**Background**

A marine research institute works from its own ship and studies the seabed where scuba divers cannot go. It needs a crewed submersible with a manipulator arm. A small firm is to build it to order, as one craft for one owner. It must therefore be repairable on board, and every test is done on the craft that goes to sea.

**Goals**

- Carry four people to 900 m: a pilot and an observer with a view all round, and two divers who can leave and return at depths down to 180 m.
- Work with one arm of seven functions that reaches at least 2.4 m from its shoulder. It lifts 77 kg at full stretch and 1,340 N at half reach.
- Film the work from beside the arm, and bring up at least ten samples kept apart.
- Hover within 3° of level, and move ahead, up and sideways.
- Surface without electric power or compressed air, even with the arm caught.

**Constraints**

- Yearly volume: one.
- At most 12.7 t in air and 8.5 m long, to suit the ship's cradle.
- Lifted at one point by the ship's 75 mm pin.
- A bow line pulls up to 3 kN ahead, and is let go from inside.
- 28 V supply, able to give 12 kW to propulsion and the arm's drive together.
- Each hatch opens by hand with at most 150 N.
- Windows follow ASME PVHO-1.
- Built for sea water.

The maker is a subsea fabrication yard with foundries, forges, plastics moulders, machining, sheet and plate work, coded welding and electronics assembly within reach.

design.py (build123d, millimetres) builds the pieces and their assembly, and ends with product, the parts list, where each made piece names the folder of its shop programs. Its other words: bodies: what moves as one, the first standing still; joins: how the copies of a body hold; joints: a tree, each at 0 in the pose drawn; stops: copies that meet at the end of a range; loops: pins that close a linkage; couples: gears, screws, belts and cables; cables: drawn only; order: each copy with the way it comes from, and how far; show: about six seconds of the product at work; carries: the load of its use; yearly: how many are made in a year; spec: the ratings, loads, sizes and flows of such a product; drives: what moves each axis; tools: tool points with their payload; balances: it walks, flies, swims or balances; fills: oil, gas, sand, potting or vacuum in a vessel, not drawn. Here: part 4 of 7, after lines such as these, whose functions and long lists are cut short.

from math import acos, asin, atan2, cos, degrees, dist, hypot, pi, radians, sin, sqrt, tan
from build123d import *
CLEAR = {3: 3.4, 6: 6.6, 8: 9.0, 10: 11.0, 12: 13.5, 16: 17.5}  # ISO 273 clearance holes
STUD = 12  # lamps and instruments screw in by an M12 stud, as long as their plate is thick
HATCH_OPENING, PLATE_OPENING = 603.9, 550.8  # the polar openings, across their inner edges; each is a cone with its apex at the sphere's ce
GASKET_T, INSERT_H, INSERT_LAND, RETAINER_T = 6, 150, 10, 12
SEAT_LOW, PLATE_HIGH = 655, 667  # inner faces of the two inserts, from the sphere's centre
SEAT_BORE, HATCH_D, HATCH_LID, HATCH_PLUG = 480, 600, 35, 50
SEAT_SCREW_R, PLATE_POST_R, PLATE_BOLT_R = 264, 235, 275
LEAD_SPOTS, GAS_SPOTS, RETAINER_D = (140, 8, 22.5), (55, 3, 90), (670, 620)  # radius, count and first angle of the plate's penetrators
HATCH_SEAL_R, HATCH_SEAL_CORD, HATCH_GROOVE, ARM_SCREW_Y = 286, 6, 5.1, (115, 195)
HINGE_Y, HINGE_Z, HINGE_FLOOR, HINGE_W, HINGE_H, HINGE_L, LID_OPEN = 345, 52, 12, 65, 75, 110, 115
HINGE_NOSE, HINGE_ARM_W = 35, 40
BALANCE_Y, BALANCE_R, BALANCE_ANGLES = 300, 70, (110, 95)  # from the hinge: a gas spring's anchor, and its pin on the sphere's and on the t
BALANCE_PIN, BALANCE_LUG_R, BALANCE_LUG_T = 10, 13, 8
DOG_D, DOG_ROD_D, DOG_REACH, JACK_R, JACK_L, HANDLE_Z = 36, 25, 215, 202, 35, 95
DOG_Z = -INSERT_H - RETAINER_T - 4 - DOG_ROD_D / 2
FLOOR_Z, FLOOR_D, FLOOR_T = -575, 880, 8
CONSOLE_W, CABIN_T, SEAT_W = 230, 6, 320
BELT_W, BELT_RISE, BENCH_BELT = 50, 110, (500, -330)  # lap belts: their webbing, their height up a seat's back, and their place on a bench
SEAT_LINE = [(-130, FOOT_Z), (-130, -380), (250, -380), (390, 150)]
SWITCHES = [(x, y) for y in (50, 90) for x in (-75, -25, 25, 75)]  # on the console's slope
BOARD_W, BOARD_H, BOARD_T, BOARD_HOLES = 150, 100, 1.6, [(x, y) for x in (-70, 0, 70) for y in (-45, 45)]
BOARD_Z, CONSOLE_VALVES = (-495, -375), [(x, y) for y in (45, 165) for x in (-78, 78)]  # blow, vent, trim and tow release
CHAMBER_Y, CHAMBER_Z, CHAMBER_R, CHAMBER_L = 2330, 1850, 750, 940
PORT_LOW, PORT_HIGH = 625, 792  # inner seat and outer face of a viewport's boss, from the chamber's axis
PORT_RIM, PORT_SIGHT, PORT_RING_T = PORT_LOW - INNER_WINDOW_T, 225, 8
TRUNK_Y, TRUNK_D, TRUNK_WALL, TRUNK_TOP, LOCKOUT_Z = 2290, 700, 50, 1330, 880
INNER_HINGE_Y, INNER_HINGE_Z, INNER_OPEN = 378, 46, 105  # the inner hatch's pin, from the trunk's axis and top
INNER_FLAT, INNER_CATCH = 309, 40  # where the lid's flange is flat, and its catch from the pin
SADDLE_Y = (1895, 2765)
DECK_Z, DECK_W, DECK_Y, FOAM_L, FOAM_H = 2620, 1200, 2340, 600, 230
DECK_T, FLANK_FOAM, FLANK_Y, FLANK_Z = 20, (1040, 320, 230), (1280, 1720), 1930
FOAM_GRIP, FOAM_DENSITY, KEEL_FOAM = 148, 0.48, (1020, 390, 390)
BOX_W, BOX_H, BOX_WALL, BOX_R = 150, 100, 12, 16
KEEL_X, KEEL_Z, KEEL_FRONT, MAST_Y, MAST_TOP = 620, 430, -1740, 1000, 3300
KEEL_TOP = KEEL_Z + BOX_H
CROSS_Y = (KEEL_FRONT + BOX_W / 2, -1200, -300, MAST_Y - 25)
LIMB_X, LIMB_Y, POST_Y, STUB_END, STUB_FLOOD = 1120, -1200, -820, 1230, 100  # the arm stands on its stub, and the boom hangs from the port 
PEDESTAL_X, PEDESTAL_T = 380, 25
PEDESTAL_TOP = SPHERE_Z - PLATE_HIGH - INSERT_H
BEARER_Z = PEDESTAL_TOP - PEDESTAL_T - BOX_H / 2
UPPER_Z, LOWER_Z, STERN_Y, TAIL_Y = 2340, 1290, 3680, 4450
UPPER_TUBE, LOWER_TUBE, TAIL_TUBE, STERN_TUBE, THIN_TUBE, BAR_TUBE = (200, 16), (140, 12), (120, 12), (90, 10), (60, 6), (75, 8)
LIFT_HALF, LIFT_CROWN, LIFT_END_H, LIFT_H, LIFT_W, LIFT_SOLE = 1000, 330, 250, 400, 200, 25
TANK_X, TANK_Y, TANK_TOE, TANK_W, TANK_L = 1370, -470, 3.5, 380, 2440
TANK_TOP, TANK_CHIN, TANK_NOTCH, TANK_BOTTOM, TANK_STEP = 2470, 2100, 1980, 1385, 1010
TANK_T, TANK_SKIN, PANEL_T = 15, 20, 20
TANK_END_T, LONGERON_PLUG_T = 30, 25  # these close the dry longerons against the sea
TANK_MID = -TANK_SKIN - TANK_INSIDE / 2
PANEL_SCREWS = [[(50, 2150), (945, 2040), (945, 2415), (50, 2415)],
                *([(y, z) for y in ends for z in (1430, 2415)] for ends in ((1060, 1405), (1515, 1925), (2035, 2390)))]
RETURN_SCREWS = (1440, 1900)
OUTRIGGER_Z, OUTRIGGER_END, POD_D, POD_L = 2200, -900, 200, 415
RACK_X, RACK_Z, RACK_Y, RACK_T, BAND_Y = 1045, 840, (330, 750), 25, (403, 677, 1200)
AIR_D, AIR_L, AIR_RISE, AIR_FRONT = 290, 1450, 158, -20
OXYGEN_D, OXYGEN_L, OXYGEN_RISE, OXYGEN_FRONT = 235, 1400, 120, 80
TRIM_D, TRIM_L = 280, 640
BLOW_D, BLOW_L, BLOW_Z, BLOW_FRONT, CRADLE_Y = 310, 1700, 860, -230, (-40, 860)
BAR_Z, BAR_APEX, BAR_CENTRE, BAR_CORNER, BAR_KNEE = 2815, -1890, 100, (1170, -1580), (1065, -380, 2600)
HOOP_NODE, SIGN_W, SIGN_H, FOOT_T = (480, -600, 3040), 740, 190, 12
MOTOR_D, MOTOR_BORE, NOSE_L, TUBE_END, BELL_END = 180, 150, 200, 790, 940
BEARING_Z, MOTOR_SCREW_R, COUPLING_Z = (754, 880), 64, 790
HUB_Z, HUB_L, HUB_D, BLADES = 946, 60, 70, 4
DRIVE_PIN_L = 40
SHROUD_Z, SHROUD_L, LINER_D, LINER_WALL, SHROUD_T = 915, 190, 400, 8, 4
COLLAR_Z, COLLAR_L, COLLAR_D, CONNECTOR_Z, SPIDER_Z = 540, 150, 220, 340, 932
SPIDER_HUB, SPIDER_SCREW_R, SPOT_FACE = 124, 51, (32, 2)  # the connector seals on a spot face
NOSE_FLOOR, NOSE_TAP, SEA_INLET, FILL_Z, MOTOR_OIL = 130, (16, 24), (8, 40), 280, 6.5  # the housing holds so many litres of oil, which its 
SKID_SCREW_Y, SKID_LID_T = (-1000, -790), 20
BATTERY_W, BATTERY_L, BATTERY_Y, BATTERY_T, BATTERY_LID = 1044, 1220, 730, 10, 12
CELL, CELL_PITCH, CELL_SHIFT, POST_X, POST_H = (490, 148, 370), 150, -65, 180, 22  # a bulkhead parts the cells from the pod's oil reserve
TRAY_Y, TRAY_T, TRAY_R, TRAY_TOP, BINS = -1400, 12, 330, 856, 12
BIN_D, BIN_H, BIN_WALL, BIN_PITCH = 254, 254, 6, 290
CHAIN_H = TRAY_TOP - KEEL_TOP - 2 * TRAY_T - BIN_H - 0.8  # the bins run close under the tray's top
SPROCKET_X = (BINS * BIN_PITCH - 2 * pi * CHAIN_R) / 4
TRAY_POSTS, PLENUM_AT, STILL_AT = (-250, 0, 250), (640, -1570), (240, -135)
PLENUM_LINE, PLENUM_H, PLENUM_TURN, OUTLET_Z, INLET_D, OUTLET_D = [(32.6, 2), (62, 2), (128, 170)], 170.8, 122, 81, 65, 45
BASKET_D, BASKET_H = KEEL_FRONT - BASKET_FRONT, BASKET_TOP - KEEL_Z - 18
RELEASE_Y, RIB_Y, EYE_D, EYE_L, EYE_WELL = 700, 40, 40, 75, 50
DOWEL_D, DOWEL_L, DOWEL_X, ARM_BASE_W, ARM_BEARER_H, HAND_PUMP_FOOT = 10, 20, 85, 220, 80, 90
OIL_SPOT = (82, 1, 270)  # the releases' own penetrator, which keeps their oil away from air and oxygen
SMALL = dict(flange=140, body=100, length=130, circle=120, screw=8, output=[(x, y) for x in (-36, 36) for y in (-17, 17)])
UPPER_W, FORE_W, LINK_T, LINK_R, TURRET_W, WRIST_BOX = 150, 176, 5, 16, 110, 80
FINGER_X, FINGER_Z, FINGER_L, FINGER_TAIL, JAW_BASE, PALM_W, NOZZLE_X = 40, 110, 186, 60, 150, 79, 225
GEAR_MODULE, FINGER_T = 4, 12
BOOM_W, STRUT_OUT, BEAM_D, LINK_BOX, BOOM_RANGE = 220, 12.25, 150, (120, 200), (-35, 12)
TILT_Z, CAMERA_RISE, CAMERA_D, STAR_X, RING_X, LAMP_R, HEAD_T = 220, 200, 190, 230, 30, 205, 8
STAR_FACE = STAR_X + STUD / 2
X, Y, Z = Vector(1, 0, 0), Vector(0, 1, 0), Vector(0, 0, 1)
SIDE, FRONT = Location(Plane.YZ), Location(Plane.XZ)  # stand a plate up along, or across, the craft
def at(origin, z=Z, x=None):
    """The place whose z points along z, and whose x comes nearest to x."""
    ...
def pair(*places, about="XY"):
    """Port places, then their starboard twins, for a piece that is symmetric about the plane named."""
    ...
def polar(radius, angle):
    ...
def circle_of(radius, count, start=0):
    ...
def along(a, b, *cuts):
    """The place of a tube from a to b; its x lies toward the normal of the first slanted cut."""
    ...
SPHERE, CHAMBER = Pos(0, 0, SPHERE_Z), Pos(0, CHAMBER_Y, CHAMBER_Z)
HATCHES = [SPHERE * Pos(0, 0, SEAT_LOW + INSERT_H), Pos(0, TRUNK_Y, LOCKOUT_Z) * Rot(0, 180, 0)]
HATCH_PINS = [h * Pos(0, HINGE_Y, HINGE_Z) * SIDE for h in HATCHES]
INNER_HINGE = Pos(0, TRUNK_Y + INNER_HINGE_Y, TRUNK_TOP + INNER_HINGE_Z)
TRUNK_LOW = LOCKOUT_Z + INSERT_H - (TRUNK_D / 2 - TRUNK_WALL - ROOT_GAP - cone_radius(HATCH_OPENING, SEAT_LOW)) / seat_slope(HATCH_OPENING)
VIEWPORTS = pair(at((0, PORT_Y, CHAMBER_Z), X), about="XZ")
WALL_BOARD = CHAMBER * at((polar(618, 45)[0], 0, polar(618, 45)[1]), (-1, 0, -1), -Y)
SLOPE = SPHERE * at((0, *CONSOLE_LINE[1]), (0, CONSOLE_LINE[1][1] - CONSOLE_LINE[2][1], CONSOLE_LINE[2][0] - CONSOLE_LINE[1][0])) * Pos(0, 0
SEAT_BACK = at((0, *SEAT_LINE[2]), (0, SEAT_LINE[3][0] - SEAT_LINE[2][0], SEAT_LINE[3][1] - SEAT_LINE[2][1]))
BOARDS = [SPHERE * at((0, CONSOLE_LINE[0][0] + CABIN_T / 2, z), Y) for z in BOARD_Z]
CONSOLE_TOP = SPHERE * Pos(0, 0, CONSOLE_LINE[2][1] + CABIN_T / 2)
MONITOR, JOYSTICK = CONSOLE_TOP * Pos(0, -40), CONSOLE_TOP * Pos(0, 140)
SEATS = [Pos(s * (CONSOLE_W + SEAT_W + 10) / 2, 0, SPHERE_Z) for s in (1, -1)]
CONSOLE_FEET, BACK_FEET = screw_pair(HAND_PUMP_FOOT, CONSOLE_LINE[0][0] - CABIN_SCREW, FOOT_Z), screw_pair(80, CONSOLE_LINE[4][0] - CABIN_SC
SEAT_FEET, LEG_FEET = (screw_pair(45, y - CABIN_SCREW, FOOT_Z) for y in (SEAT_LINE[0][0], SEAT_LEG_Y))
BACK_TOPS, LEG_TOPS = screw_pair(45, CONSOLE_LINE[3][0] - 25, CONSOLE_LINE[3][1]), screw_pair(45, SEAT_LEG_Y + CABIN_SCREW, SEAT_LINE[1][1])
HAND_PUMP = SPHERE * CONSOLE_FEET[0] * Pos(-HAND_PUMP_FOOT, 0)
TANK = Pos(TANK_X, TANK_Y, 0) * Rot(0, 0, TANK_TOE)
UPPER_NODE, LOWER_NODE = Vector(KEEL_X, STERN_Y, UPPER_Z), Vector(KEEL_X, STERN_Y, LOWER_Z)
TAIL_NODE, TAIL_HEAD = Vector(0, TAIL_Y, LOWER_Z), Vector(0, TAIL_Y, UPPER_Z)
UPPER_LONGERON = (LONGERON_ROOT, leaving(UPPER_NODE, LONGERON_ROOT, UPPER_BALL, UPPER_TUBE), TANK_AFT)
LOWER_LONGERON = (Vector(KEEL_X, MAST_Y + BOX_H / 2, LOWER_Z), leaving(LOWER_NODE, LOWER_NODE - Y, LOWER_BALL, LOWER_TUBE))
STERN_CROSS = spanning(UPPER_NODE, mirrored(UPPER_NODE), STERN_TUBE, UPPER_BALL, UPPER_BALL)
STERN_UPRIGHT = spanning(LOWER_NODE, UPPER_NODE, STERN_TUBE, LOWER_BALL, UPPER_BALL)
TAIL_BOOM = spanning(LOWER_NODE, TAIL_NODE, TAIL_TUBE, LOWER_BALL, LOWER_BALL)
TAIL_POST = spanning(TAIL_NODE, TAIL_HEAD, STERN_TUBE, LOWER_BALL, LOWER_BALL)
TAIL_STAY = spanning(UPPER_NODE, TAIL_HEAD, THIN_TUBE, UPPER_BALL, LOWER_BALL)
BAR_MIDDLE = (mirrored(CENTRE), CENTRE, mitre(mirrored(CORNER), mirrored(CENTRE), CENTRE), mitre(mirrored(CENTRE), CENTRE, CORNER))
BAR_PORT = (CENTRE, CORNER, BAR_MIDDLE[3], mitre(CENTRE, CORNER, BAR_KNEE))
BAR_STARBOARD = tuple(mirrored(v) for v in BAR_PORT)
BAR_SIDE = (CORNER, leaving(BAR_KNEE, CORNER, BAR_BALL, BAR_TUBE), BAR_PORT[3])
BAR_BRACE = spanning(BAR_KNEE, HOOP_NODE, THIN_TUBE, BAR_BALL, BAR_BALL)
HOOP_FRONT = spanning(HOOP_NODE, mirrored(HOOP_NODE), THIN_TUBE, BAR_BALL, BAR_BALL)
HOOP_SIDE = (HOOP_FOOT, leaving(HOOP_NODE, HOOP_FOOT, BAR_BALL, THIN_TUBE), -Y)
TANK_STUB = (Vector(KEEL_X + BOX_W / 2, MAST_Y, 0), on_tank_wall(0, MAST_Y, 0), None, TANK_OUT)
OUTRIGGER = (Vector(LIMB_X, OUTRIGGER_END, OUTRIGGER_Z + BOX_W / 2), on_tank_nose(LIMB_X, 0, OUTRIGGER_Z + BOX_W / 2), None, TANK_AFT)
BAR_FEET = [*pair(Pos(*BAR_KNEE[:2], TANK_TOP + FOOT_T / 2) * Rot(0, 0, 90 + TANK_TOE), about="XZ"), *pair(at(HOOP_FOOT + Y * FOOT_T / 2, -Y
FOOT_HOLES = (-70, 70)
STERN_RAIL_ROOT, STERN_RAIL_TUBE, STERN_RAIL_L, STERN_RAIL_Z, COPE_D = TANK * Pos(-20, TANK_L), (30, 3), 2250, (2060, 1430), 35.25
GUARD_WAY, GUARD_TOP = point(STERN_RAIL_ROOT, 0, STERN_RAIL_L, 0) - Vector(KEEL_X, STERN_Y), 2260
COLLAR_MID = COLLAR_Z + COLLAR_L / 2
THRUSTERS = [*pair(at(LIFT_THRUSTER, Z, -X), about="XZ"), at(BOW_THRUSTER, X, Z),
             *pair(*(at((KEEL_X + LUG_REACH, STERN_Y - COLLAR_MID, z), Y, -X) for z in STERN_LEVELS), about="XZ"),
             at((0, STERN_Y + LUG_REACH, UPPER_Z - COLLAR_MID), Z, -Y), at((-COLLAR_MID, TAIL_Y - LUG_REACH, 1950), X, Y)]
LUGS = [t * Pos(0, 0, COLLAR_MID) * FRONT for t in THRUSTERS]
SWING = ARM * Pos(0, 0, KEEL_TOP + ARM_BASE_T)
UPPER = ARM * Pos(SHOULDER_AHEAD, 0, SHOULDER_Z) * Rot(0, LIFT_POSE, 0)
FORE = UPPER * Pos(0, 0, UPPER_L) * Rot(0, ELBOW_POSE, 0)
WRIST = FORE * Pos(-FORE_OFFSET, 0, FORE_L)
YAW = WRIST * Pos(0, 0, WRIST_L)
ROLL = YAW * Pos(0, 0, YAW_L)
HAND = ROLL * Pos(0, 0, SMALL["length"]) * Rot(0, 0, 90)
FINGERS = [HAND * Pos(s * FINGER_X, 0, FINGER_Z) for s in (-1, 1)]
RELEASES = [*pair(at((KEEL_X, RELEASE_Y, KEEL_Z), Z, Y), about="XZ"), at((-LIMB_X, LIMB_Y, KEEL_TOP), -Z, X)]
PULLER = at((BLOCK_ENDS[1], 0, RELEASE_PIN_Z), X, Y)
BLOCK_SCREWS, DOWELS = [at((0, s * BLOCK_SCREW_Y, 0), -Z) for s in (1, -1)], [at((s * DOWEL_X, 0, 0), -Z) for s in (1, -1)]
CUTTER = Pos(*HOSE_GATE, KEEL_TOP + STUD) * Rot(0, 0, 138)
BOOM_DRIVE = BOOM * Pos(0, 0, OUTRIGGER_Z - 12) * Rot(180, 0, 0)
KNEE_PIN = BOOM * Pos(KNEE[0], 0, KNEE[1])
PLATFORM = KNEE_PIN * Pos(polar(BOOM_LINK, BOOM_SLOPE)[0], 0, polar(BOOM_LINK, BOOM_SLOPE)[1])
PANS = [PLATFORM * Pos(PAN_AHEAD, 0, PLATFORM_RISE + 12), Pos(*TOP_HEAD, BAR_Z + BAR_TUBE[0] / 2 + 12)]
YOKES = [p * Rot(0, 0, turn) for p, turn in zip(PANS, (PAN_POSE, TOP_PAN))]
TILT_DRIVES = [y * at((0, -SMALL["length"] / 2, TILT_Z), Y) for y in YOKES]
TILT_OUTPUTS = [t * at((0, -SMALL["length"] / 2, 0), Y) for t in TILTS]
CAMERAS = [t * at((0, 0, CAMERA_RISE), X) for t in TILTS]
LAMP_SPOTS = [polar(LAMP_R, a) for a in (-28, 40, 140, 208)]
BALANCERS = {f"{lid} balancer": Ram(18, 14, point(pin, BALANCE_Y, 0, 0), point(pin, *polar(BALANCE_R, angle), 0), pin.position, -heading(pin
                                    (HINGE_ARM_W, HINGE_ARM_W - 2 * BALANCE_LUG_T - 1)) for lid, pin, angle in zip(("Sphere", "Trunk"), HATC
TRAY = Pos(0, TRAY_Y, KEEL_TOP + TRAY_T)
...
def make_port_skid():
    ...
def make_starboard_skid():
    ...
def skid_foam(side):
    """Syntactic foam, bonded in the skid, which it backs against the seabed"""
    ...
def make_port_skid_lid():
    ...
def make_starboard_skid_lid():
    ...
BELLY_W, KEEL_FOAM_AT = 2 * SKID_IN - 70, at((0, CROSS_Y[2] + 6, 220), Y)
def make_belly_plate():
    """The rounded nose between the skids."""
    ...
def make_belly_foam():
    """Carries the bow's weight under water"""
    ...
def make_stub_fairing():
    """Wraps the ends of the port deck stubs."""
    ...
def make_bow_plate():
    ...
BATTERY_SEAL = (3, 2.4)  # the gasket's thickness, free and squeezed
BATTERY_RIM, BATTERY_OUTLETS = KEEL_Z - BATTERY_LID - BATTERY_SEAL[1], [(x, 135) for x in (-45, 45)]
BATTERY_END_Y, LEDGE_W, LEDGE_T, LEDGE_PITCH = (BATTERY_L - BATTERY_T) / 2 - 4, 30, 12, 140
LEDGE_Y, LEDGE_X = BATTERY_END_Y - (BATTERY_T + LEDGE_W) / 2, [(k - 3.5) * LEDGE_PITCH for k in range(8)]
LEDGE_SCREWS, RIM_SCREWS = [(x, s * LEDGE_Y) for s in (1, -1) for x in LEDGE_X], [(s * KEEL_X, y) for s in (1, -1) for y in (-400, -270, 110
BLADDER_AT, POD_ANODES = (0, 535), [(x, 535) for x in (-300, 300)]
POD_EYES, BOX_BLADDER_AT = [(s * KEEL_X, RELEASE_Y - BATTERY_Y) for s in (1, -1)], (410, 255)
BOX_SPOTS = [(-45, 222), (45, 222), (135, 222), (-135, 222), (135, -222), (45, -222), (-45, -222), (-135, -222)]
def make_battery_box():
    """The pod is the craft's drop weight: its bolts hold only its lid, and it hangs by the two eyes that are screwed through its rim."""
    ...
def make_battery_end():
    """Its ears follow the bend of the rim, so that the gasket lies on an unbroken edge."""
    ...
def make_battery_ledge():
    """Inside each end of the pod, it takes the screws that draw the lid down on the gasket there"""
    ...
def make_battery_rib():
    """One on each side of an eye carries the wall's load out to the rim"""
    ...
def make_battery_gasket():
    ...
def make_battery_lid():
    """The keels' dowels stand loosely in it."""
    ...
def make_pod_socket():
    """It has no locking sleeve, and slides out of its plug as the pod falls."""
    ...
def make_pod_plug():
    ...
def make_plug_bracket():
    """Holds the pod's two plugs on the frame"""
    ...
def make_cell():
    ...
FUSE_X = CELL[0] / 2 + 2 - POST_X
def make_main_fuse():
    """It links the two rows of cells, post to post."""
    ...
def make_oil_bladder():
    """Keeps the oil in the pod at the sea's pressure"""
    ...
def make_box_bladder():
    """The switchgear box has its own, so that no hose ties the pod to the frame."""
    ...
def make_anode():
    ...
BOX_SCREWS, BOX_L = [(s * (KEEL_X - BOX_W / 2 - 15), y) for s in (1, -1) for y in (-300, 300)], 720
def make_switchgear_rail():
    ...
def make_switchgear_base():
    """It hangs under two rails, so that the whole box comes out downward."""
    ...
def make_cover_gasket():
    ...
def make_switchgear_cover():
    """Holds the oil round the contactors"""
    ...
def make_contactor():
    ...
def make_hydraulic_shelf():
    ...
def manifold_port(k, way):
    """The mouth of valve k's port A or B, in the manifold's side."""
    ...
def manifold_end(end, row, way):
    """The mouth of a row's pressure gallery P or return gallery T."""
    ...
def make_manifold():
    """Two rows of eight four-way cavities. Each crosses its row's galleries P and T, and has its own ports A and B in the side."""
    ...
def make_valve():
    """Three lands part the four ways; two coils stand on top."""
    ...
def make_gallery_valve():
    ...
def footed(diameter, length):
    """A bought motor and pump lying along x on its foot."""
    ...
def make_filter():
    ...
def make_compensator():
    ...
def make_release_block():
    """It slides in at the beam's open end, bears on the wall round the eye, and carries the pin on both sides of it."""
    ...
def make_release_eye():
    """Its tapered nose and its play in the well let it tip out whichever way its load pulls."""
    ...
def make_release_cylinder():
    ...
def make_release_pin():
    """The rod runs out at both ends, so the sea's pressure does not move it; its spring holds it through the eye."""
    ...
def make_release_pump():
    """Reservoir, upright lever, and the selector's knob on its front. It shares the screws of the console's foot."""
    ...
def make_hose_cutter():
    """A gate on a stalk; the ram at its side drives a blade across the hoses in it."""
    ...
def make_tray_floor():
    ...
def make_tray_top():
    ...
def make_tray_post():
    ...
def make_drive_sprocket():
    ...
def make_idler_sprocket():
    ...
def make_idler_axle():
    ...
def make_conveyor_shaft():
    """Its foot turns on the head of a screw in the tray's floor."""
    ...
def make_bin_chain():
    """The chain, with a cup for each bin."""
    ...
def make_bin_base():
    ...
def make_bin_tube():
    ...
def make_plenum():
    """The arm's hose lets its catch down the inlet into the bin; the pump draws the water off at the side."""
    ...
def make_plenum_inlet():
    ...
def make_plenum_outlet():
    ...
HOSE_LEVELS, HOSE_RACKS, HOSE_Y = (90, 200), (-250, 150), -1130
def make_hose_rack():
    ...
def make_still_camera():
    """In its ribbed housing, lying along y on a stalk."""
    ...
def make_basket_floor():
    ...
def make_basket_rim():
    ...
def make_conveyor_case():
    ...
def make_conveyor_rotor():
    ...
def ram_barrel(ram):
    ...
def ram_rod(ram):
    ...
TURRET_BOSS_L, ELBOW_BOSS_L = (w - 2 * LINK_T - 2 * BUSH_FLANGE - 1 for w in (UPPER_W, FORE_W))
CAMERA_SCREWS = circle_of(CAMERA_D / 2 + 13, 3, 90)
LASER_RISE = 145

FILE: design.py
def make_video_camera():
    r, face = CAMERA_D / 2 - 5, STAR_FACE
    body = turned([(0, -140), (r - 15, -140), (r, -120), (r, face), (r + 30, face), (r + 30, face + 10), (r + 4, face + 10), (r + 8, face + 95),
                   (r - 8, face + 95), (r - 12, face + 50), (0, face + 105, -85)])
    return with_holes(body, [(Pos(*p, face + 10), CLEAR[8], 10) for p in CAMERA_SCREWS])


def make_laser():
    return studded(STUD, STUD, (76, 250), (92, 275), (44, 360), (24, 430))


# ---------------------------------------------------------------- assembly
def copies(piece, places):
    return [place * piece for place in places]


def on(places, *offsets):
    """Each offset on each of the places."""
    return [place * offset for place in places for offset in offsets]


def up(z):
    return Pos(0, 0, z)


def screws(spots, z, way=Z):
    return [at((*p, z), way) for p in spots]


def cheeks(y):
    """Two plates that stand that far to either side of a link's middle."""
    return [Pos(0, s * y, 0) * FRONT for s in (1, -1)]


def flanks(x):
    return [Pos(s * x, 0, 0) * SIDE for s in (1, -1)]


def ends(length):
    """The two ends of a boss, looking outward."""
    return [flip * up(length / 2) for flip in (Rot(0, 0, 0), Rot(180, 0, 0))]


HERE, OVER = Location(), Rot(180, 0, 0)
KEEL_MID, LIFT = KEEL_Z + BOX_H / 2, Pos(0, MAST_Y, MAST_TOP)
RACK, TRIM = Pos(RACK_X, 0, RACK_Z), Pos(KEEL_X, MAST_Y, 0)
PLATE, HOOK = SPHERE * up(-PLATE_HIGH), at((0, BAR_APEX, BAR_Z), -X, -Y)
FLOOR_SCREWS, HAND_PUMP_SCREWS = on([SPHERE], *screws(circle_of(PLATE_POST_R, 6, 30), FLOOR_Z + FLOOR_T)), on([SPHERE * up(6)], *CONSOLE_FEET)
CABIN_SCREWS = [*on(SEATS, *LEG_FEET), *on(SEATS, *SEAT_FEET, *LEG_TOPS), *on([SPHERE], *BACK_FEET, *BACK_TOPS)]
PANEL_SPOTS = pair(*(TANK * at((PANEL_T, *s), X) for row in PANEL_SCREWS for s in row), *(TANK * at((TANK_MID, TANK_STEP - PANEL_T, z), -Y) for z in RETURN_SCREWS), about="XZ")
SMALL_CASES = [ROLL, BOOM_DRIVE, *PANS, *TILT_DRIVES]
SMALL_OUTPUTS = [HAND * up(-SMALL["length"]), BOOM_DRIVE, *YOKES, *TILT_OUTPUTS]
BUSHES = [*on([pin_at(UPPER)], *ends(TURRET_BOSS_L)), *on([pin_at(FORE), pin_at(WRIST)], *ends(ELBOW_BOSS_L)), *on([YAW * SIDE], *ends(WRIST_BOX)),
          *on([pin_at(KNEE_PIN), pin_at(PLATFORM)], *ends(LINK_BOX[1]))]
HULL_PENETRATORS, GAS_PENETRATORS, OIL_PENETRATORS = (on([PLATE], *screws(circle_of(*spots), -INSERT_H, -Z)) for spots in (LEAD_SPOTS, GAS_SPOTS, OIL_SPOT))
POD = Pos(0, BATTERY_Y)
POD_SOCKETS, POD_PLUGS = on([POD], *screws(BATTERY_OUTLETS, KEEL_Z)), on([POD], *screws(BATTERY_OUTLETS, KEEL_TOP, -Z))
BLADDER, BOX_BLADDER, PULLERS = POD * Pos(*BLADDER_AT, KEEL_Z), SWITCHGEAR * Pos(*BOX_BLADDER_AT), on(RELEASES, PULLER)
*DECK_STUBS, ARM_STUB = (at((s * (KEEL_X + BOX_W / 2), y, KEEL_MID), s * X, Y) for s, y in ((1, LIMB_Y), (1, POST_Y), (-1, POST_Y), (-1, LIMB_Y)))
CELL_Y, POST_TOP = [BATTERY_Y + CELL_SHIFT + k * CELL_PITCH for k in range(-3, 4)], BATTERY_T + CELL[2] + POST_H
COVER = SWITCHGEAR * up(170 + COVER_SEAL[1]) * OVER
RELIEF, SPILL = (MANIFOLD * manifold_end(-1, row, "P") for row in (-1, 1))
BOX_PENETRATORS = on([SWITCHGEAR], *screws(BOX_SPOTS, 0))
CHAMBER_ENDS = [CHAMBER * at((0, s * CHAMBER_L / 2, 0), s * Y) for s in (-1, 1)]
CHAMBER_PENETRATORS, PINGERS = on(CHAMBER_ENDS, up(CHAMBER_R)), pair(TANK * at((*PINGER_AT, TANK_BOTTOM), -Z, -X), about="YZ")
CONNECTORS = on(THRUSTERS, radial(MOTOR_D / 2 - SPOT_FACE[1], 0, CONNECTOR_Z))
CANISTERS = [p for place, tube in ((CANISTER, UPPER_TUBE), (LOW_CANISTER, LOWER_TUBE)) for p in pair(place * Pos(canister_drop(tube), 0), about="XZ")]
FLANKS = pair(*(TANK * at((-TANK_W, y, FLANK_Z), -X, Z) for y in FLANK_Y), about="XZ")
STILL_CAMERA = Pos(STILL_AT[0], TRAY_Y + STILL_AT[1], TRAY_TOP) * Rot(0, 0, 10)
ARC_LAMPS, STROBE = [on_tab(t, -Y) for t in TABS[0]], on_tab(TABS[1][0], -Z)
QUARTER_LAMPS, BOW_LAMPS = [on_tab(t, way) for t, way in zip(TABS[2], (X, -X))], [on_tab(t, -Y) for t in TABS[3]]
HEAD_LAMPS = on(CAMERAS, *screws(LAMP_SPOTS, STAR_FACE))
LASER, SONAR = CAMERAS[0] * Pos(0, LASER_RISE, RING_X - STUD / 2) * OVER, SIGN * Pos(0, 80, SIGN_H)
ANTENNAS = pair(LIFT * Pos(LIFT_HALF + 60, 0, 130), about="XZ")
BASKET_MID, BASKET_FACE = 6 + BASKET_H / 2, 3 - BASKET_D / 2
INLET, OUTLET = PLENUM * up(-45), PLENUM * radial(75, 0, OUTLET_Z)
HAND_FINGERS, FINGER_Y = [FINGERS[0], FINGERS[1] * Rot(0, 0, 180)], (PALM_W - 21 - FINGER_T) / 2

if __name__ == "__main__":
    assembly = Compound(children=[
        *copies(make_keel_beam(), pair(at((KEEL_X, KEEL_FRONT, KEEL_MID), Y, X), about="YZ")),  # Keel beam
        *copies(make_cross_beam(), [*(at((BOX_W / 2 - KEEL_X, y, KEEL_MID), X, Y) for y in CROSS_Y), *(at((BOX_W / 2 - KEEL_X, MAST_Y, z), X, Z) for z in (BEARER_Z, 2750))]),  # Cross beam
        *copies(make_deck_stub(), DECK_STUBS),  # Deck stub
        ARM_STUB * make_arm_stub(),  # Arm stub-1
        *copies(make_arm_bearer(), [at((-STUB_END, LIMB_Y + s * (ARM_BASE_W + BOX_W) / 4, KEEL_TOP - ARM_BEARER_H / 2), X, Y) for s in (1, -1)]),  # Arm bearer
        *copies(make_mast(), pair(Pos(KEEL_X, MAST_Y, KEEL_TOP), about="YZ")),  # Mast
        *copies(make_tank_stub(), pair(*(up(z) * along(*TANK_STUB) for z in (1550, 2300)), about="XZ")),  # Tank stub
        *copies(make_pedestal_leg(), pair(Pos(PEDESTAL_X, CROSS_Y[2], KEEL_TOP), about="YZ")),  # Pedestal leg
        *copies(make_pedestal_bearer(), pair(at((PEDESTAL_X, CROSS_Y[2] - BOX_H / 2, BEARER_Z), Y, X), about="YZ")),  # Pedestal bearer
        up(PEDESTAL_TOP - PEDESTAL_T / 2) * make_pedestal_ring(),  # Pedestal ring-1
        *copies(make_upper_longeron(), pair(along(*UPPER_LONGERON), about="XZ")),  # Upper longeron
        *copies(make_lower_longeron(), pair(along(*LOWER_LONGERON), about="XZ")),  # Lower longeron
        *copies(make_longeron_plug(), pair(along(*LOWER_LONGERON), about="XZ")),  # Longeron plug
        along(*STERN_CROSS) * make_stern_cross(),  # Stern cross-1
        *copies(make_stern_upright(), pair(along(*STERN_UPRIGHT), about="XZ")),  # Stern upright
        *copies(make_tail_boom(), pair(along(*TAIL_BOOM), about="XZ")),  # Tail boom
        along(*TAIL_POST) * make_tail_post(),  # Tail post-1
        *copies(make_tail_stay(), pair(along(*TAIL_STAY), about="XZ")),  # Tail stay
        *copies(make_upper_node(), pair(at(UPPER_NODE), about="XZ")),  # Upper node
        *copies(make_lower_node(), [*pair(at(LOWER_NODE, -Z), about="XZ"), at(TAIL_NODE, -Z), at(TAIL_HEAD)]),  # Lower node
        *copies(make_stern_guard(), pair(at((KEEL_X, STERN_Y, 0), Z, GUARD_WAY), about="XZ")),  # Stern guard
        *copies(make_stern_rail(), pair(*(STERN_RAIL_ROOT * at((0, 0, z), Y, Z) for z in STERN_RAIL_Z), about="XZ")),  # Stern rail
        pair(TANK * Pos(-20, TANK_L), about="YZ")[1] * make_whisker(),  # Whisker-1
        *copies(make_rack_post(), pair(*(Pos(KEEL_X, y, KEEL_TOP) for y in RACK_Y), about="YZ")),  # Rack post
        *copies(make_rack_arm(), pair(*(Pos(0, y, RACK_Z) for y in RACK_Y))),  # Rack arm
        *copies(make_rack_rail(), pair(RACK * at((0, 50, 0), Y), about="XZ")),  # Rack rail
        *copies(flask(AIR_D, AIR_L), pair(*(RACK * at((x, AIR_FRONT, z), Y) for x, z, _ in AIR_SPOTS), about="XZ")),  # Air cylinder
        *copies(flask(OXYGEN_D, OXYGEN_L), pair(*(RACK * at((x, OXYGEN_FRONT, z), Y) for x, z, _ in OXYGEN_SPOTS), about="XZ")),  # Oxygen cylinder
        *copies(make_rack_band(), pair(*(RACK * Pos(0, y) * FRONT for y in BAND_Y))),  # Rack band
        *copies(make_cylinder_cradle(), [Pos(0, y, BLOW_Z) * FRONT for y in CRADLE_Y]),  # Cylinder cradle
        *copies(flask(BLOW_D, BLOW_L), [at((x, BLOW_FRONT, BLOW_Z), Y) for x, _, _ in BLOW_SPOTS]),  # Blow cylinder
        *copies(make_blow_band(), [Pos(x, y + 18.6, BLOW_Z) * FRONT for y in CRADLE_Y for x, _, _ in BLOW_SPOTS]),  # Blow band
        *copies(make_band_lug(), [at((x, y + 6, BLOW_Z - LUG_DROP), Y) for y in CRADLE_Y for x, _, _ in BLOW_SPOTS]),  # Band lug
        *copies(flask(TRIM_D, TRIM_L), pair(TRIM * at((0, TRIM_Y, 1180), -Z), about="XZ")),  # Trim tank
        *copies(make_trim_band(), pair(*(TRIM * up(z) for z in (720, 1000)))),  # Trim band
        LIFT * up(LIFT_SOLE / 2) * make_lift_sole(),  # Lift sole-1
        *copies(make_lift_web(), on([LIFT], *cheeks(LIFT_W / 2 - 6))),  # Lift web
        *copies(make_lift_cap(), pair(LIFT * FRONT)),  # Lift cap
        LIFT * SIDE * make_lift_eye(),  # Lift eye-1
        *copies(make_fender_loop(), pair(*(LIFT * Pos(LIFT_HALF, 0, z) for z in (40, 200)))),  # Fender loop
        *copies(make_antenna_base(), on(ANTENNAS, up(-STUD / 2))),  # Antenna base
        *copies(make_antenna(), ANTENNAS),  # Antenna

        *copies(make_tank_skin(), pair(TANK * Pos(-TANK_SKIN / 2, 0) * SIDE)),  # Tank skin
        *copies(make_tank_wall(), pair(TANK * Pos(TANK_T / 2 - TANK_W, 0) * SIDE)),  # Tank wall
        *copies(make_tank_roof(), pair(TANK * up(TANK_TOP - TANK_SKIN / 2))),  # Tank roof
        *copies(make_tank_nose(), pair(TANK * Pos(TANK_MID, 0) * SIDE)),  # Tank nose
        *copies(make_tank_floor(), pair(TANK * up(TANK_BOTTOM + TANK_SKIN / 2))),  # Tank floor
        *copies(make_tank_end(), pair(TANK * Pos(TANK_MID, TANK_L - TANK_END_T / 2, (TANK_TOP - TANK_SKIN + TANK_BOTTOM) / 2) * FRONT)),  # Tank end
        *copies(make_nose_panel(), pair(TANK * Pos(PANEL_T / 2, 0) * SIDE)),  # Nose panel
        *copies(make_fore_panel(), pair(TANK * Pos(PANEL_T / 2, 0) * SIDE)),  # Fore panel
        *copies(make_middle_panel(), pair(TANK * Pos(PANEL_T / 2, 0) * SIDE)),  # Middle panel
        *copies(make_aft_panel(), pair(TANK * Pos(PANEL_T / 2, 0) * SIDE)),  # Aft panel
        *copies(make_return_panel(), pair(TANK * Pos(0, TANK_STEP - PANEL_T / 2) * FRONT)),  # Return panel
        *copies(make_panel_washer(), PANEL_SPOTS),  # Panel washer
        *copies(cap_screw(8, 35), on(PANEL_SPOTS, up(2))),  # Panel screw
        *copies(make_vent_valve(), pair(TANK * Pos(TANK_MID, VENT_AT, TANK_TOP), about="XZ")),  # Vent valve
        *copies(make_pinger(), PINGERS),  # Pinger
        *copies(make_foot_step(), pair(TANK * at((-200, STEP_Y, TANK_BOTTOM - 90), X, Y), about="XZ")),  # Foot step
        *copies(make_outrigger(), pair(along(*OUTRIGGER), about="XZ")),  # Outrigger
        *copies(make_outrigger_shelf(), pair(up(OUTRIGGER_Z - 6))),  # Outrigger shelf
        *copies(make_bow_pod(), pair(at((LIMB_X, OUTRIGGER_END - POD_L, OUTRIGGER_Z + POD_D / 2), Y), about="XZ")),  # Bow pod
        *copies(make_deck_post(), pair(Pos(LIMB_X, POST_Y, KEEL_TOP), about="XZ")),  # Deck post

        SPHERE * hemisphere(HATCH_OPENING),  # Upper hemisphere-1
        SPHERE * OVER * hemisphere(PLATE_OPENING),  # Lower hemisphere-1
        SPHERE * make_hatch_gasket(),  # Hatch gasket-1
        SPHERE * OVER * make_plate_gasket(),  # Plate gasket-1
        SPHERE * retainer_bed(HATCH_OPENING, SEAT_LOW, RETAINER_D[0]),  # Hatch bed-1
        SPHERE * OVER * retainer_bed(PLATE_OPENING, PLATE_HIGH, RETAINER_D[1]),  # Plate bed-1
        SPHERE * edge_seal(HATCH_OPENING, SEAT_LOW),  # Hatch edge seal-1
        SPHERE * OVER * edge_seal(PLATE_OPENING, PLATE_HIGH),  # Plate edge seal-1
        *copies(make_hatch_seat(), HATCHES),  # Hatch seat
        HATCHES[0] * up(-INSERT_H - RETAINER_T / 2) * make_hatch_retainer(),  # Hatch retainer-1
        HATCHES[1] * up(-INSERT_H - RETAINER_T / 2) * make_trunk_dog_ring(),  # Trunk dog ring-1
        *copies(cap_screw(10, 30), on(HATCHES, *screws(circle_of(SEAT_SCREW_R, 6), -INSERT_H - RETAINER_T, -Z))),  # Retainer screw
        *copies(o_ring(2 * HATCH_SEAL_R - HATCH_SEAL_CORD, HATCH_SEAL_CORD), on(HATCHES, up(HATCH_SEAL_CORD / 2 - HATCH_GROOVE))),  # Hatch seal
        *copies(make_hatch(), HATCHES),  # Hatch
        *copies(make_hatch_bracket(), on(HATCHES, at((0, HINGE_Y + HATCH_BRACKET_L - HINGE_NOSE, 0), -Y, X))),  # Hatch bracket
        *copies(make_hinge_bracket(), on(LID_HINGES, at((0, HINGE_Y + HINGE_L - HINGE_NOSE, 0), -Y, X))),  # Hinge bracket
        *copies(make_hatch_arm(), HATCH_PINS),  # Hatch arm
        *copies(make_hatch_lug(), on(HATCH_PINS, *(up(s * (HINGE_ARM_W - BALANCE_LUG_T) / 2) for s in (1, -1)))),  # Hatch lug
        *copies(dowel(BALANCE_PIN, HINGE_ARM_W), [pin * Pos(*polar(BALANCE_R, angle), -HINGE_ARM_W / 2) for pin, angle in zip(HATCH_PINS, BALANCE_ANGLES)]),  # Balancer pin
        BALANCERS["Sphere balancer"].barrel * ram_barrel(BALANCERS["Sphere balancer"]),  # Sphere balancer barrel-1
        BALANCERS["Sphere balancer"].tip * ram_rod(BALANCERS["Sphere balancer"]),  # Sphere balancer rod-1
        BALANCERS["Trunk balancer"].barrel * ram_barrel(BALANCERS["Trunk balancer"]),  # Trunk balancer barrel-1
        BALANCERS["Trunk balancer"].tip * ram_rod(BALANCERS["Trunk balancer"]),  # Trunk balancer rod-1
        *copies(cap_screw(12, 40), on(HATCHES, *(Pos(0, y, HATCH_LID + 22) for y in ARM_SCREW_Y))),  # Hatch screw
        *copies(make_dog_shaft(), HATCHES),  # Dog shaft
        *copies(o_ring(31, 3), on(HATCHES, up(-20))),  # Dog seal
        *copies(make_dog_collar(), on(HATCHES, up(-HATCH_PLUG - 15.2))),  # Dog collar
        *copies(make_dog_rod(), on(HATCHES, at((0, -DOG_REACH, DOG_Z), Y, Z))),  # Dog rod
        *copies(set_screw(10, JACK_L), on(HATCHES, *screws([(0, JACK_R), (0, -JACK_R)], -INSERT_H - RETAINER_T - JACK_L - 0.05, -Z))),  # Jack screw
        *copies(make_dog_handle(), on(HATCHES, at((-120, 0, HANDLE_Z), X))),  # Dog handle
        *copies(set_screw(8, 10), on(HATCHES, *DOG_SCREWS)),  # Dog screw
        PLATE * make_penetration_plate(),  # Penetration plate-1
        PLATE * up(RETAINER_T / 2) * make_plate_retainer(),  # Plate retainer-1
        *copies(cap_screw(16, 50), screws(circle_of(PLATE_BOLT_R, 6), PEDESTAL_TOP - PEDESTAL_T, -Z)),  # Pedestal bolt
        *copies(make_penetrator(), [*HULL_PENETRATORS, *BOX_PENETRATORS, CHAMBER_PENETRATORS[1]]),  # Penetrator
        *copies(make_penetrator(), [*GAS_PENETRATORS, CHAMBER_PENETRATORS[0]]),  # Gas penetrator
        *copies(make_penetrator(), OIL_PENETRATORS),  # Oil penetrator
        *copies(make_floor_post(), on([PLATE], *screws(circle_of(PLATE_POST_R, 6, 30), RETAINER_T))),  # Floor post
        SPHERE * up(FLOOR_Z + FLOOR_T / 2) * make_cabin_floor(),  # Cabin floor-1
        SPHERE * up(FLOOR_Z + FLOOR_T / 2) * make_fore_floor(),  # Fore floor-1
        *copies(cap_screw(10, 30), FLOOR_SCREWS),  # Floor screw
        SPHERE * SIDE * make_console(),  # Console-1
        SPHERE * SIDE * make_console_back(),  # Console back-1
        *copies(make_seat_shell(), on(SEATS, SIDE)),  # Seat shell
        *copies(make_seat_leg(), on(SEATS, SIDE)),  # Seat leg
        *copies(cap_screw(6, 16), CABIN_SCREWS),  # Cabin screw
        *copies(make_cushion(), on(SEATS, at((0, SEAT_LINE[1][0], SEAT_LINE[1][1] + CABIN_T / 2 + 30), Y), SEAT_BACK * Pos(0, -CABIN_T / 2 - 30, 160))),  # Cushion
        *copies(make_lap_belt(), [*on(SEATS, SEAT_BACK * up(BELT_RISE)), *on(pair(CHAMBER * FRONT), at((*BENCH_BELT, 0), X, Z))]),  # Lap belt
        *copies(make_toggle_switch(), on([SLOPE], *screws(SWITCHES, 0))),  # Thruster switch
        SLOPE * Pos(-55, 180) * make_stop_button(),  # Stop button-1
        JOYSTICK * make_joystick(),  # Joystick-1
        MONITOR * make_monitor(),  # Monitor-1
        *copies(make_flowmeter(), [SLOPE * Pos(55, 180), WALL_BOARD * Pos(*WALL_FITTINGS["flowmeter"], 7)]),  # Flowmeter
        *copies(make_scrubber(), [SPHERE * Pos(0, SCRUBBER_Y, FLOOR_Z + FLOOR_T), WALL_BOARD * Pos(*WALL_FITTINGS["scrubber"], 4)]),  # Scrubber
        *copies(make_board_spacer(), on(BOARDS, *screws(BOARD_HOLES, 0))),  # Board spacer
        *copies(make_valve_board(), on(BOARDS, up(10))),  # Valve board
        *copies(cap_screw(3, 8), on(BOARDS, *screws(BOARD_HOLES, 10 + BOARD_T))),  # Board screw

        *copies(make_chamber_head(), CHAMBER_ENDS),  # Chamber head
        CHAMBER * Rot(0, 90, 0) * make_port_shell(),  # Port shell-1
        CHAMBER * Rot(0, -90, 0) * make_starboard_shell(),  # Starboard shell-1
        *copies(make_viewport_boss(), VIEWPORTS),  # Viewport boss

        *copies(make_viewport_window(), VIEWPORTS),  # Viewport window
        *copies(o_ring(317, 5), on(VIEWPORTS, up(PORT_HIGH - 2.1))),  # Viewport seal
        *copies(make_viewport_retainer(), on(VIEWPORTS, up(PORT_HIGH + PORT_RING_T / 2))),  # Viewport retainer
        *copies(make_inner_window(), VIEWPORTS),  # Inner window
        *copies(o_ring(251, 5), on(VIEWPORTS, up(PORT_RIM + 2.1))),  # Inner window seal
        *copies(make_inner_retainer(), on(VIEWPORTS, up(PORT_RIM - PORT_RING_T / 2))),  # Inner retainer
        *copies(cap_screw(8, 20), on([*on(VIEWPORTS, *OUTER_PORT_SCREWS), *on(VIEWPORTS, *INNER_PORT_SCREWS)], up(PORT_RING_T))),  # Viewport screw
        Pos(0, TRUNK_Y, TRUNK_LOW) * make_trunk(),  # Trunk-1
        Pos(0, TRUNK_Y, TRUNK_LOW + 30) * make_mating_ring(),  # Mating ring-1
        Pos(0, TRUNK_Y, TRUNK_TOP + INNER_SEAL_T / 2) * make_inner_hatch_seal(),  # Inner hatch seal-1
        Pos(0, TRUNK_Y, TRUNK_TOP + INNER_SEAL_T + INNER_HATCH_LINE[-1][1] + 12.5) * OVER * make_inner_hatch(),  # Inner hatch-1
        INNER_HINGE * SIDE * make_inner_hatch_arm(),  # Inner hatch arm-1
        *copies(make_inner_hatch_lug(), on([INNER_HINGE], *flanks((HINGE_W - HINGE_FLOOR) / 2))),  # Inner hatch lug
        Pos(0, TRUNK_Y, TRUNK_TOP + INNER_SEAL_T + 31) * make_inner_hatch_grip(),  # Inner hatch grip-1
        INNER_HINGE * at((HINGE_W / 2, *polar(INNER_CATCH, 180 - INNER_OPEN)), X) * make_lid_catch(),  # Lid catch-1
        *copies(make_chamber_saddle(), pair(*(Pos(0, y, CHAMBER_Z) * FRONT for y in SADDLE_Y))),  # Chamber saddle
        *copies(make_chamber_hanger(), pair(Pos(0, SADDLE_Y[0]) * FRONT)),  # Chamber hanger
        *copies(make_deck_saddle(), [Pos(0, y, CHAMBER_Z) * FRONT for y in SADDLE_Y]),  # Deck saddle
        Pos(0, DECK_Y, DECK_Z + DECK_T / 2) * make_foam_deck(),  # Foam deck-1
        *copies(foam(DECK_W, FOAM_L, FOAM_H), [Pos(0, DECK_Y + y, DECK_Z + DECK_T) for y in FOAM_Y]),  # Foam block
        *copies(cap_screw(12, 160), [Pos(x, DECK_Y + y, DECK_Z + DECK_T + FOAM_GRIP) for y in FOAM_Y for x in FOAM_BOLTS]),  # Foam bolt
        *copies(foam(*FLANK_FOAM), FLANKS),  # Flank foam
        *copies(cap_screw(12, 160), on([*FLANKS, KEEL_FOAM_AT], *(Pos(x, 0, FOAM_GRIP) for x in FOAM_BOLTS))),  # Flank bolt
        *copies(make_bench(), pair(CHAMBER * FRONT)),  # Bench
        WALL_BOARD * make_wall_board(),  # Wall board-1
        WALL_BOARD * up(5.5) * make_emergency_panel(),  # Emergency panel-1
        WALL_BOARD * up(5.5) * make_oxygen_panel(),  # Oxygen panel-1
        *copies(make_panel_valve(), [*on([WALL_BOARD], *screws(WALL_FITTINGS["valves"], 7)), *on([CONSOLE_TOP], *screws(CONSOLE_VALVES[1::2], 0))]),  # Panel valve
        *copies(make_panel_valve(), on([CONSOLE_TOP], *screws(CONSOLE_VALVES[::2], 0))),  # Blow valve
        WALL_BOARD * Pos(*WALL_FITTINGS["gauge"], 7) * make_gauge(),  # Gauge-1
        WALL_BOARD * Pos(*WALL_FITTINGS["handset"], 4) * make_handset(),  # Handset-1
        *copies(make_canister(), CANISTERS),  # Canister
        *copies(canister_band(UPPER_TUBE), pair(*(CANISTER * up(z) for z in (180, 680)), about="XZ")),  # Upper canister band
        *copies(canister_band(LOWER_TUBE), pair(*(LOW_CANISTER * up(z) for z in (180, 680)), about="XZ")),  # Lower canister band

        along(*BAR_MIDDLE) * make_bar_middle(),  # Bar middle-1
        along(*BAR_PORT) * make_bar_port(),  # Bar port-1
        along(*BAR_STARBOARD) * make_bar_starboard(),  # Bar starboard-1
        *copies(make_bar_side(), pair(along(*BAR_SIDE), about="XZ")),  # Bar side
        *copies(make_bar_brace(), pair(along(*BAR_BRACE), about="XZ")),  # Bar brace
        along(*HOOP_FRONT) * make_hoop_front(),  # Hoop front-1
        *copies(make_hoop_side(), pair(along(*HOOP_SIDE), about="XZ")),  # Hoop side
        *copies(make_bar_node(), [*pair(at(BAR_KNEE, -Z), about="XZ"), *pair(at(HOOP_NODE), about="XZ")]),  # Bar node
        *copies(make_bar_foot(), BAR_FEET),  # Bar foot
        *copies(cap_screw(12, 25), on(BAR_FEET, *(Pos(x, 0, FOOT_T / 2) for x in FOOT_HOLES))),  # Foot screw
        SIGN * SIDE * make_name_board(),  # Name board-1
        SONAR * make_sonar(),  # Sonar-1
        PANS[1] * up(-6) * make_head_seat(),  # Head seat-1
        HOOK * make_tow_hook(),  # Tow hook-1
        HOOK * make_hook_cap(),  # Hook cap-1
        *copies(make_hook_bush(), on([HOOK], HERE, Rot(0, 0, 180))),  # Hook bush
        *copies(cap_screw(10, 40), [HOOK * at((-25, y, 0), -X) for y in HOOK_SCREWS]),  # Hook screw
        HOOK * HOOK_RELEASE * make_hook_release(),  # Hook release-1
        HOOK * HOOK_RELEASE * make_hook_plunger(),  # Hook plunger-1
        *copies(make_lamp_tab(), [*TABS[0], TABS[1][0], *TABS[2], *TABS[3], CUTTER_TAB]),  # Lamp tab
        *copies(make_arc_lamp(), ARC_LAMPS),  # Arc lamp
        STROBE * make_strobe(),  # Strobe-1
        *copies(make_quarter_lamp(), QUARTER_LAMPS),  # Quarter lamp
        *copies(make_work_lamp(), [*HEAD_LAMPS, *BOW_LAMPS]),  # Work lamp

        *copies(make_thruster_nose(), THRUSTERS),  # Thruster nose
        *copies(make_motor_tube(), THRUSTERS),  # Motor tube
        *copies(make_thruster_compensator(), on(THRUSTERS, up(NOSE_FLOOR))),  # Thruster compensator
        *copies(set_screw(12, 14), on(THRUSTERS, radial(MOTOR_D / 2 - 0.5, 0, FILL_Z))),  # Fill valve
        *copies(make_thruster_bell(), THRUSTERS),  # Thruster bell
        *copies(o_ring(150, 3), on(THRUSTERS, up(NOSE_L + 6), up(TUBE_END - 6))),  # Housing seal
        *copies(make_motor_case(), THRUSTERS),  # Motor case
        *copies(make_motor_rotor(), THRUSTERS),  # Motor rotor
        *copies(cap_screw(6, 20), on(THRUSTERS, *screws(circle_of(MOTOR_SCREW_R, 3), MOTOR_FACE - 10, -Z))),  # Motor screw
        *copies(make_propeller_shaft(), THRUSTERS),  # Propeller shaft
        *copies(dowel(6, DRIVE_PIN_L), on(THRUSTERS, *(at((-DRIVE_PIN_L / 2, 0, z), X) for z in (COUPLING_Z, HUB_Z + 6)))),  # Drive pin
        *copies(stepped((33.6, 15), hole=25), on(THRUSTERS, *(up(z) for z in BEARING_Z))),  # Bearing inner ring
        *copies(stepped((52, 15), hole=33.7), on(THRUSTERS, *(up(z) for z in BEARING_Z))),  # Bearing outer ring
        *copies(stepped((47, 7), hole=25), on(THRUSTERS, up(BELL_END - 7))),  # Shaft seal
        *copies(make_propeller(), on(THRUSTERS, up(HUB_Z + HUB_L / 2))),  # Propeller
        *copies(make_propeller_nut(), on(THRUSTERS, up(HUB_Z + HUB_L))),  # Propeller nut
        *copies(make_shroud(), on(THRUSTERS, up(SHROUD_Z))),  # Shroud
        *copies(make_shroud_liner(), on(THRUSTERS, up(SHROUD_Z + SHROUD_T))),  # Shroud liner
        *copies(make_shroud_spider(), on(THRUSTERS, up(SPIDER_Z))),  # Shroud spider
        *copies(cap_screw(6, 20), on(THRUSTERS, *screws(circle_of(SPIDER_SCREW_R, 3), SPIDER_Z + 6))),  # Spider screw
        *copies(make_thruster_collar(), on(THRUSTERS, up(COLLAR_Z))),  # Thruster collar
        *copies(set_screw(12, 20), on(THRUSTERS, *(radial(COLLAR_D / 2, a, COLLAR_MID) for a in COLLAR_SCREWS))),  # Collar screw
        *copies(make_connector(), CONNECTORS),  # Connector
        *copies(make_outrigger_lug(), LUGS[:2]),  # Outrigger lug
        LUGS[2] * make_bow_lug(),  # Bow lug-1
        *copies(make_stern_lug(), LUGS[3:]),  # Stern lug

        HERE * make_port_skid(),  # Port skid-1
        HERE * make_starboard_skid(),  # Starboard skid-1
        HERE * skid_foam(1),  # Port skid foam-1
        HERE * skid_foam(-1),  # Starboard skid foam-1
        up(KEEL_Z - SKID_LID_T / 2) * make_port_skid_lid(),  # Port skid lid-1
        up(KEEL_Z - SKID_LID_T / 2) * make_starboard_skid_lid(),  # Starboard skid lid-1
        *copies(cap_screw(8, 20), pair(*SKID_SCREWS, about="XZ")),  # Skid screw
        SIDE * make_belly_plate(),  # Belly plate-1
        SIDE * make_belly_foam(),  # Belly foam-1
        KEEL_FOAM_AT * foam(*KEEL_FOAM),  # Keel foam-1
        up(KEEL_Z + 85) * make_stub_fairing(),  # Stub fairing-1
        SIDE * make_bow_plate(),  # Bow plate-1
        POD * FRONT * make_battery_box(),  # Battery box-1
        *copies(make_battery_end(), on([POD], *cheeks(BATTERY_END_Y), Pos(0, CELL_SHIFT + 3.5 * CELL_PITCH + BATTERY_T) * FRONT)),  # Battery end
        *copies(make_battery_ledge(), [POD * at((BATTERY_T - BATTERY_W / 2, s * LEDGE_Y, BATTERY_RIM - LEDGE_T / 2), X, Y) for s in (1, -1)]),  # Battery ledge
        *copies(make_battery_rib(), pair(*on([Pos(0, RELEASE_Y)], *cheeks(RIB_Y)))),  # Battery rib
        POD * up(BATTERY_RIM + BATTERY_SEAL[1] / 2) * make_battery_gasket(),  # Battery gasket-1
        POD * up(KEEL_Z - BATTERY_LID / 2) * make_battery_lid(),  # Battery lid-1
        *copies(cap_screw(12, 25), on([POD], *screws(BATTERY_BOLTS, BATTERY_RIM - BATTERY_T, -Z))),  # Battery bolt
        *copies(cap_screw(8, 20), on([POD], *screws(RIM_SCREWS, BATTERY_RIM - BATTERY_T, -Z))),  # Rim screw
        *copies(cap_screw(8, 25), on([POD], *screws(LEDGE_SCREWS, KEEL_Z))),  # Ledge screw
        *copies(make_pod_socket(), POD_SOCKETS),  # Pod socket
        *copies(make_pod_plug(), POD_PLUGS),  # Pod plug
        POD * up(KEEL_TOP + STUD / 2) * make_plug_bracket(),  # Plug bracket-1
        *copies(make_cell(), [Pos(s * (FUSE_X + POST_X), y, BATTERY_T) for s in (1, -1) for y in CELL_Y]),  # Cell
        Pos(0, CELL_Y[0], POST_TOP) * make_main_fuse(),  # Main fuse-1
        *copies(cap_screw(8, 12), [Pos(s * FUSE_X, CELL_Y[0], POST_TOP + 3) for s in (1, -1)]),  # Fuse screw
        BLADDER * make_oil_bladder(),  # Oil bladder-1
        BOX_BLADDER * make_box_bladder(),  # Box bladder-1
        *copies(make_anode(), [*on([POD], *screws(POD_ANODES, KEEL_Z)), *on([SHELF], *screws(ANODE_SPOTS, 0))]),  # Anode
        SWITCHGEAR * up(-6) * make_switchgear_base(),  # Switchgear base-1
        *copies(make_switchgear_rail(), pair(SWITCHGEAR * at((BOX_SCREWS[0][0], -BOX_L / 2, 7.5), Y), about="YZ")),  # Switchgear rail
        *copies(cap_screw(10, 25), on([SWITCHGEAR], *screws(BOX_SCREWS, -12, -Z))),  # Switchgear screw
        *copies(make_contactor(), on([SWITCHGEAR], *screws(CONTACTORS, 0))),  # Contactor
        SWITCHGEAR * Pos(*MASTER_AT) * make_contactor(),  # Master contactor-1
        SWITCHGEAR * up(COVER_SEAL[1] / 2) * make_cover_gasket(),  # Cover gasket-1
        COVER * make_switchgear_cover(),  # Switchgear cover-1
        *copies(cap_screw(8, 16), on([SWITCHGEAR], *screws(COVER_SCREWS, 4 + COVER_SEAL[1]))),  # Cover screw
        SHELF * up(-STUD / 2) * make_hydraulic_shelf(),  # Hydraulic shelf-1
        MANIFOLD * make_manifold(),  # Manifold-1
        *copies(cap_screw(10, 130), on([MANIFOLD], *screws(MANIFOLD_SCREWS, MANIFOLD_SIZE[2]))),  # Manifold screw
        *copies(make_valve(), on([MANIFOLD], *screws(VALVES, MANIFOLD_SIZE[2]))),  # Valve
        RELIEF * make_gallery_valve(),  # Relief valve-1
        SPILL * make_gallery_valve(),  # Spill valve-1
        *copies(set_screw(12, 10), [MANIFOLD * manifold_port(len(VALVES) - 1, way) for way in "AB"]),  # Port plug
        PUMP * footed(200, 380),  # Hydraulic pump-1
        SUCTION * footed(170, 260),  # Suction pump-1
        *copies(cap_screw(10, 25), on([PUMP, SUCTION], *screws(FOOT_SCREWS, 14))),  # Pump screw
        FILTER * make_filter(),  # Filter-1
        COMPENSATOR * make_compensator(),  # Compensator-1

        *copies(make_release_block(), RELEASES),  # Release block
        *copies(sunk_screw(10, 30), on(RELEASES, *BLOCK_SCREWS)),  # Block screw
        *copies(dowel(DOWEL_D, DOWEL_L), on(on(RELEASES, up(BOX_WALL)), *DOWELS)),  # Release dowel
        *copies(make_release_cylinder(), PULLERS),  # Release cylinder
        *copies(make_release_pin(), PULLERS),  # Release pin
        *copies(make_release_eye(), RELEASES),  # Release eye
        *copies(cap_screw(16, 45), on([POD], *screws(POD_EYES, BATTERY_RIM - BATTERY_T, -Z))),  # Pod eye screw
        SWING * sunk_screw(16, 45),  # Arm eye screw-1
        HAND_PUMP * make_release_pump(),  # Release pump-1
        *copies(cap_screw(6, 20), HAND_PUMP_SCREWS),  # Release pump screw
        CUTTER * make_hose_cutter(),  # Hose cutter-1

        TRAY * up(-TRAY_T / 2) * make_tray_floor(),  # Tray floor-1
        *copies(make_tray_post(), [TRAY * Pos(x, 0) for x in TRAY_POSTS]),  # Tray post
        Pos(0, TRAY_Y, TRAY_TOP - TRAY_T / 2) * make_tray_top(),  # Tray top-1
        *copies(cap_screw(12, 30), [Pos(x, TRAY_Y, TRAY_TOP) for x in TRAY_POSTS]),  # Tray screw
        TRAY * Pos(-SPROCKET_X, 0, 6.3) * make_drive_sprocket(),  # Drive sprocket-1
        TRAY * Pos(-SPROCKET_X, 0, 0.1) * make_conveyor_shaft(),  # Conveyor shaft-1
        TRAY * Pos(-SPROCKET_X, 0) * cap_screw(8, 10),  # Pivot screw-1
        TRAY * Pos(SPROCKET_X, 0, 6.3) * make_idler_sprocket(),  # Idler sprocket-1
        TRAY * Pos(SPROCKET_X, 0) * make_idler_axle(),  # Idler axle-1
        TRAY * Pos(SPROCKET_X, 0, 19) * cap_screw(10, 30),  # Idler screw-1
        TRAY * make_bin_chain(),  # Bin chain-1
        *copies(make_bin_base(), on([TRAY], *screws(BIN_SPOTS, CHAIN_H + BIN_WALL / 2))),  # Bin base
        *copies(make_bin_tube(), on([TRAY], *screws(BIN_SPOTS, CHAIN_H + BIN_WALL))),  # Bin tube
        CONVEYOR * make_conveyor_case(),  # Conveyor motor case-1
        CONVEYOR * make_conveyor_rotor(),  # Conveyor motor rotor-1
        PLENUM * make_plenum(),  # Plenum-1
        INLET * make_plenum_inlet(),  # Plenum inlet-1
        OUTLET * make_plenum_outlet(),  # Plenum outlet-1
        *copies(make_hose_rack(), [Pos(x, HOSE_Y, TRAY_TOP) * SIDE for x in HOSE_RACKS]),  # Hose rack
        STILL_CAMERA * make_still_camera(),  # Still camera-1
        BASKET * up(3) * make_basket_floor(),  # Basket floor-1
        BASKET * up(BASKET_H + 12) * make_basket_rim(),  # Basket rim-1
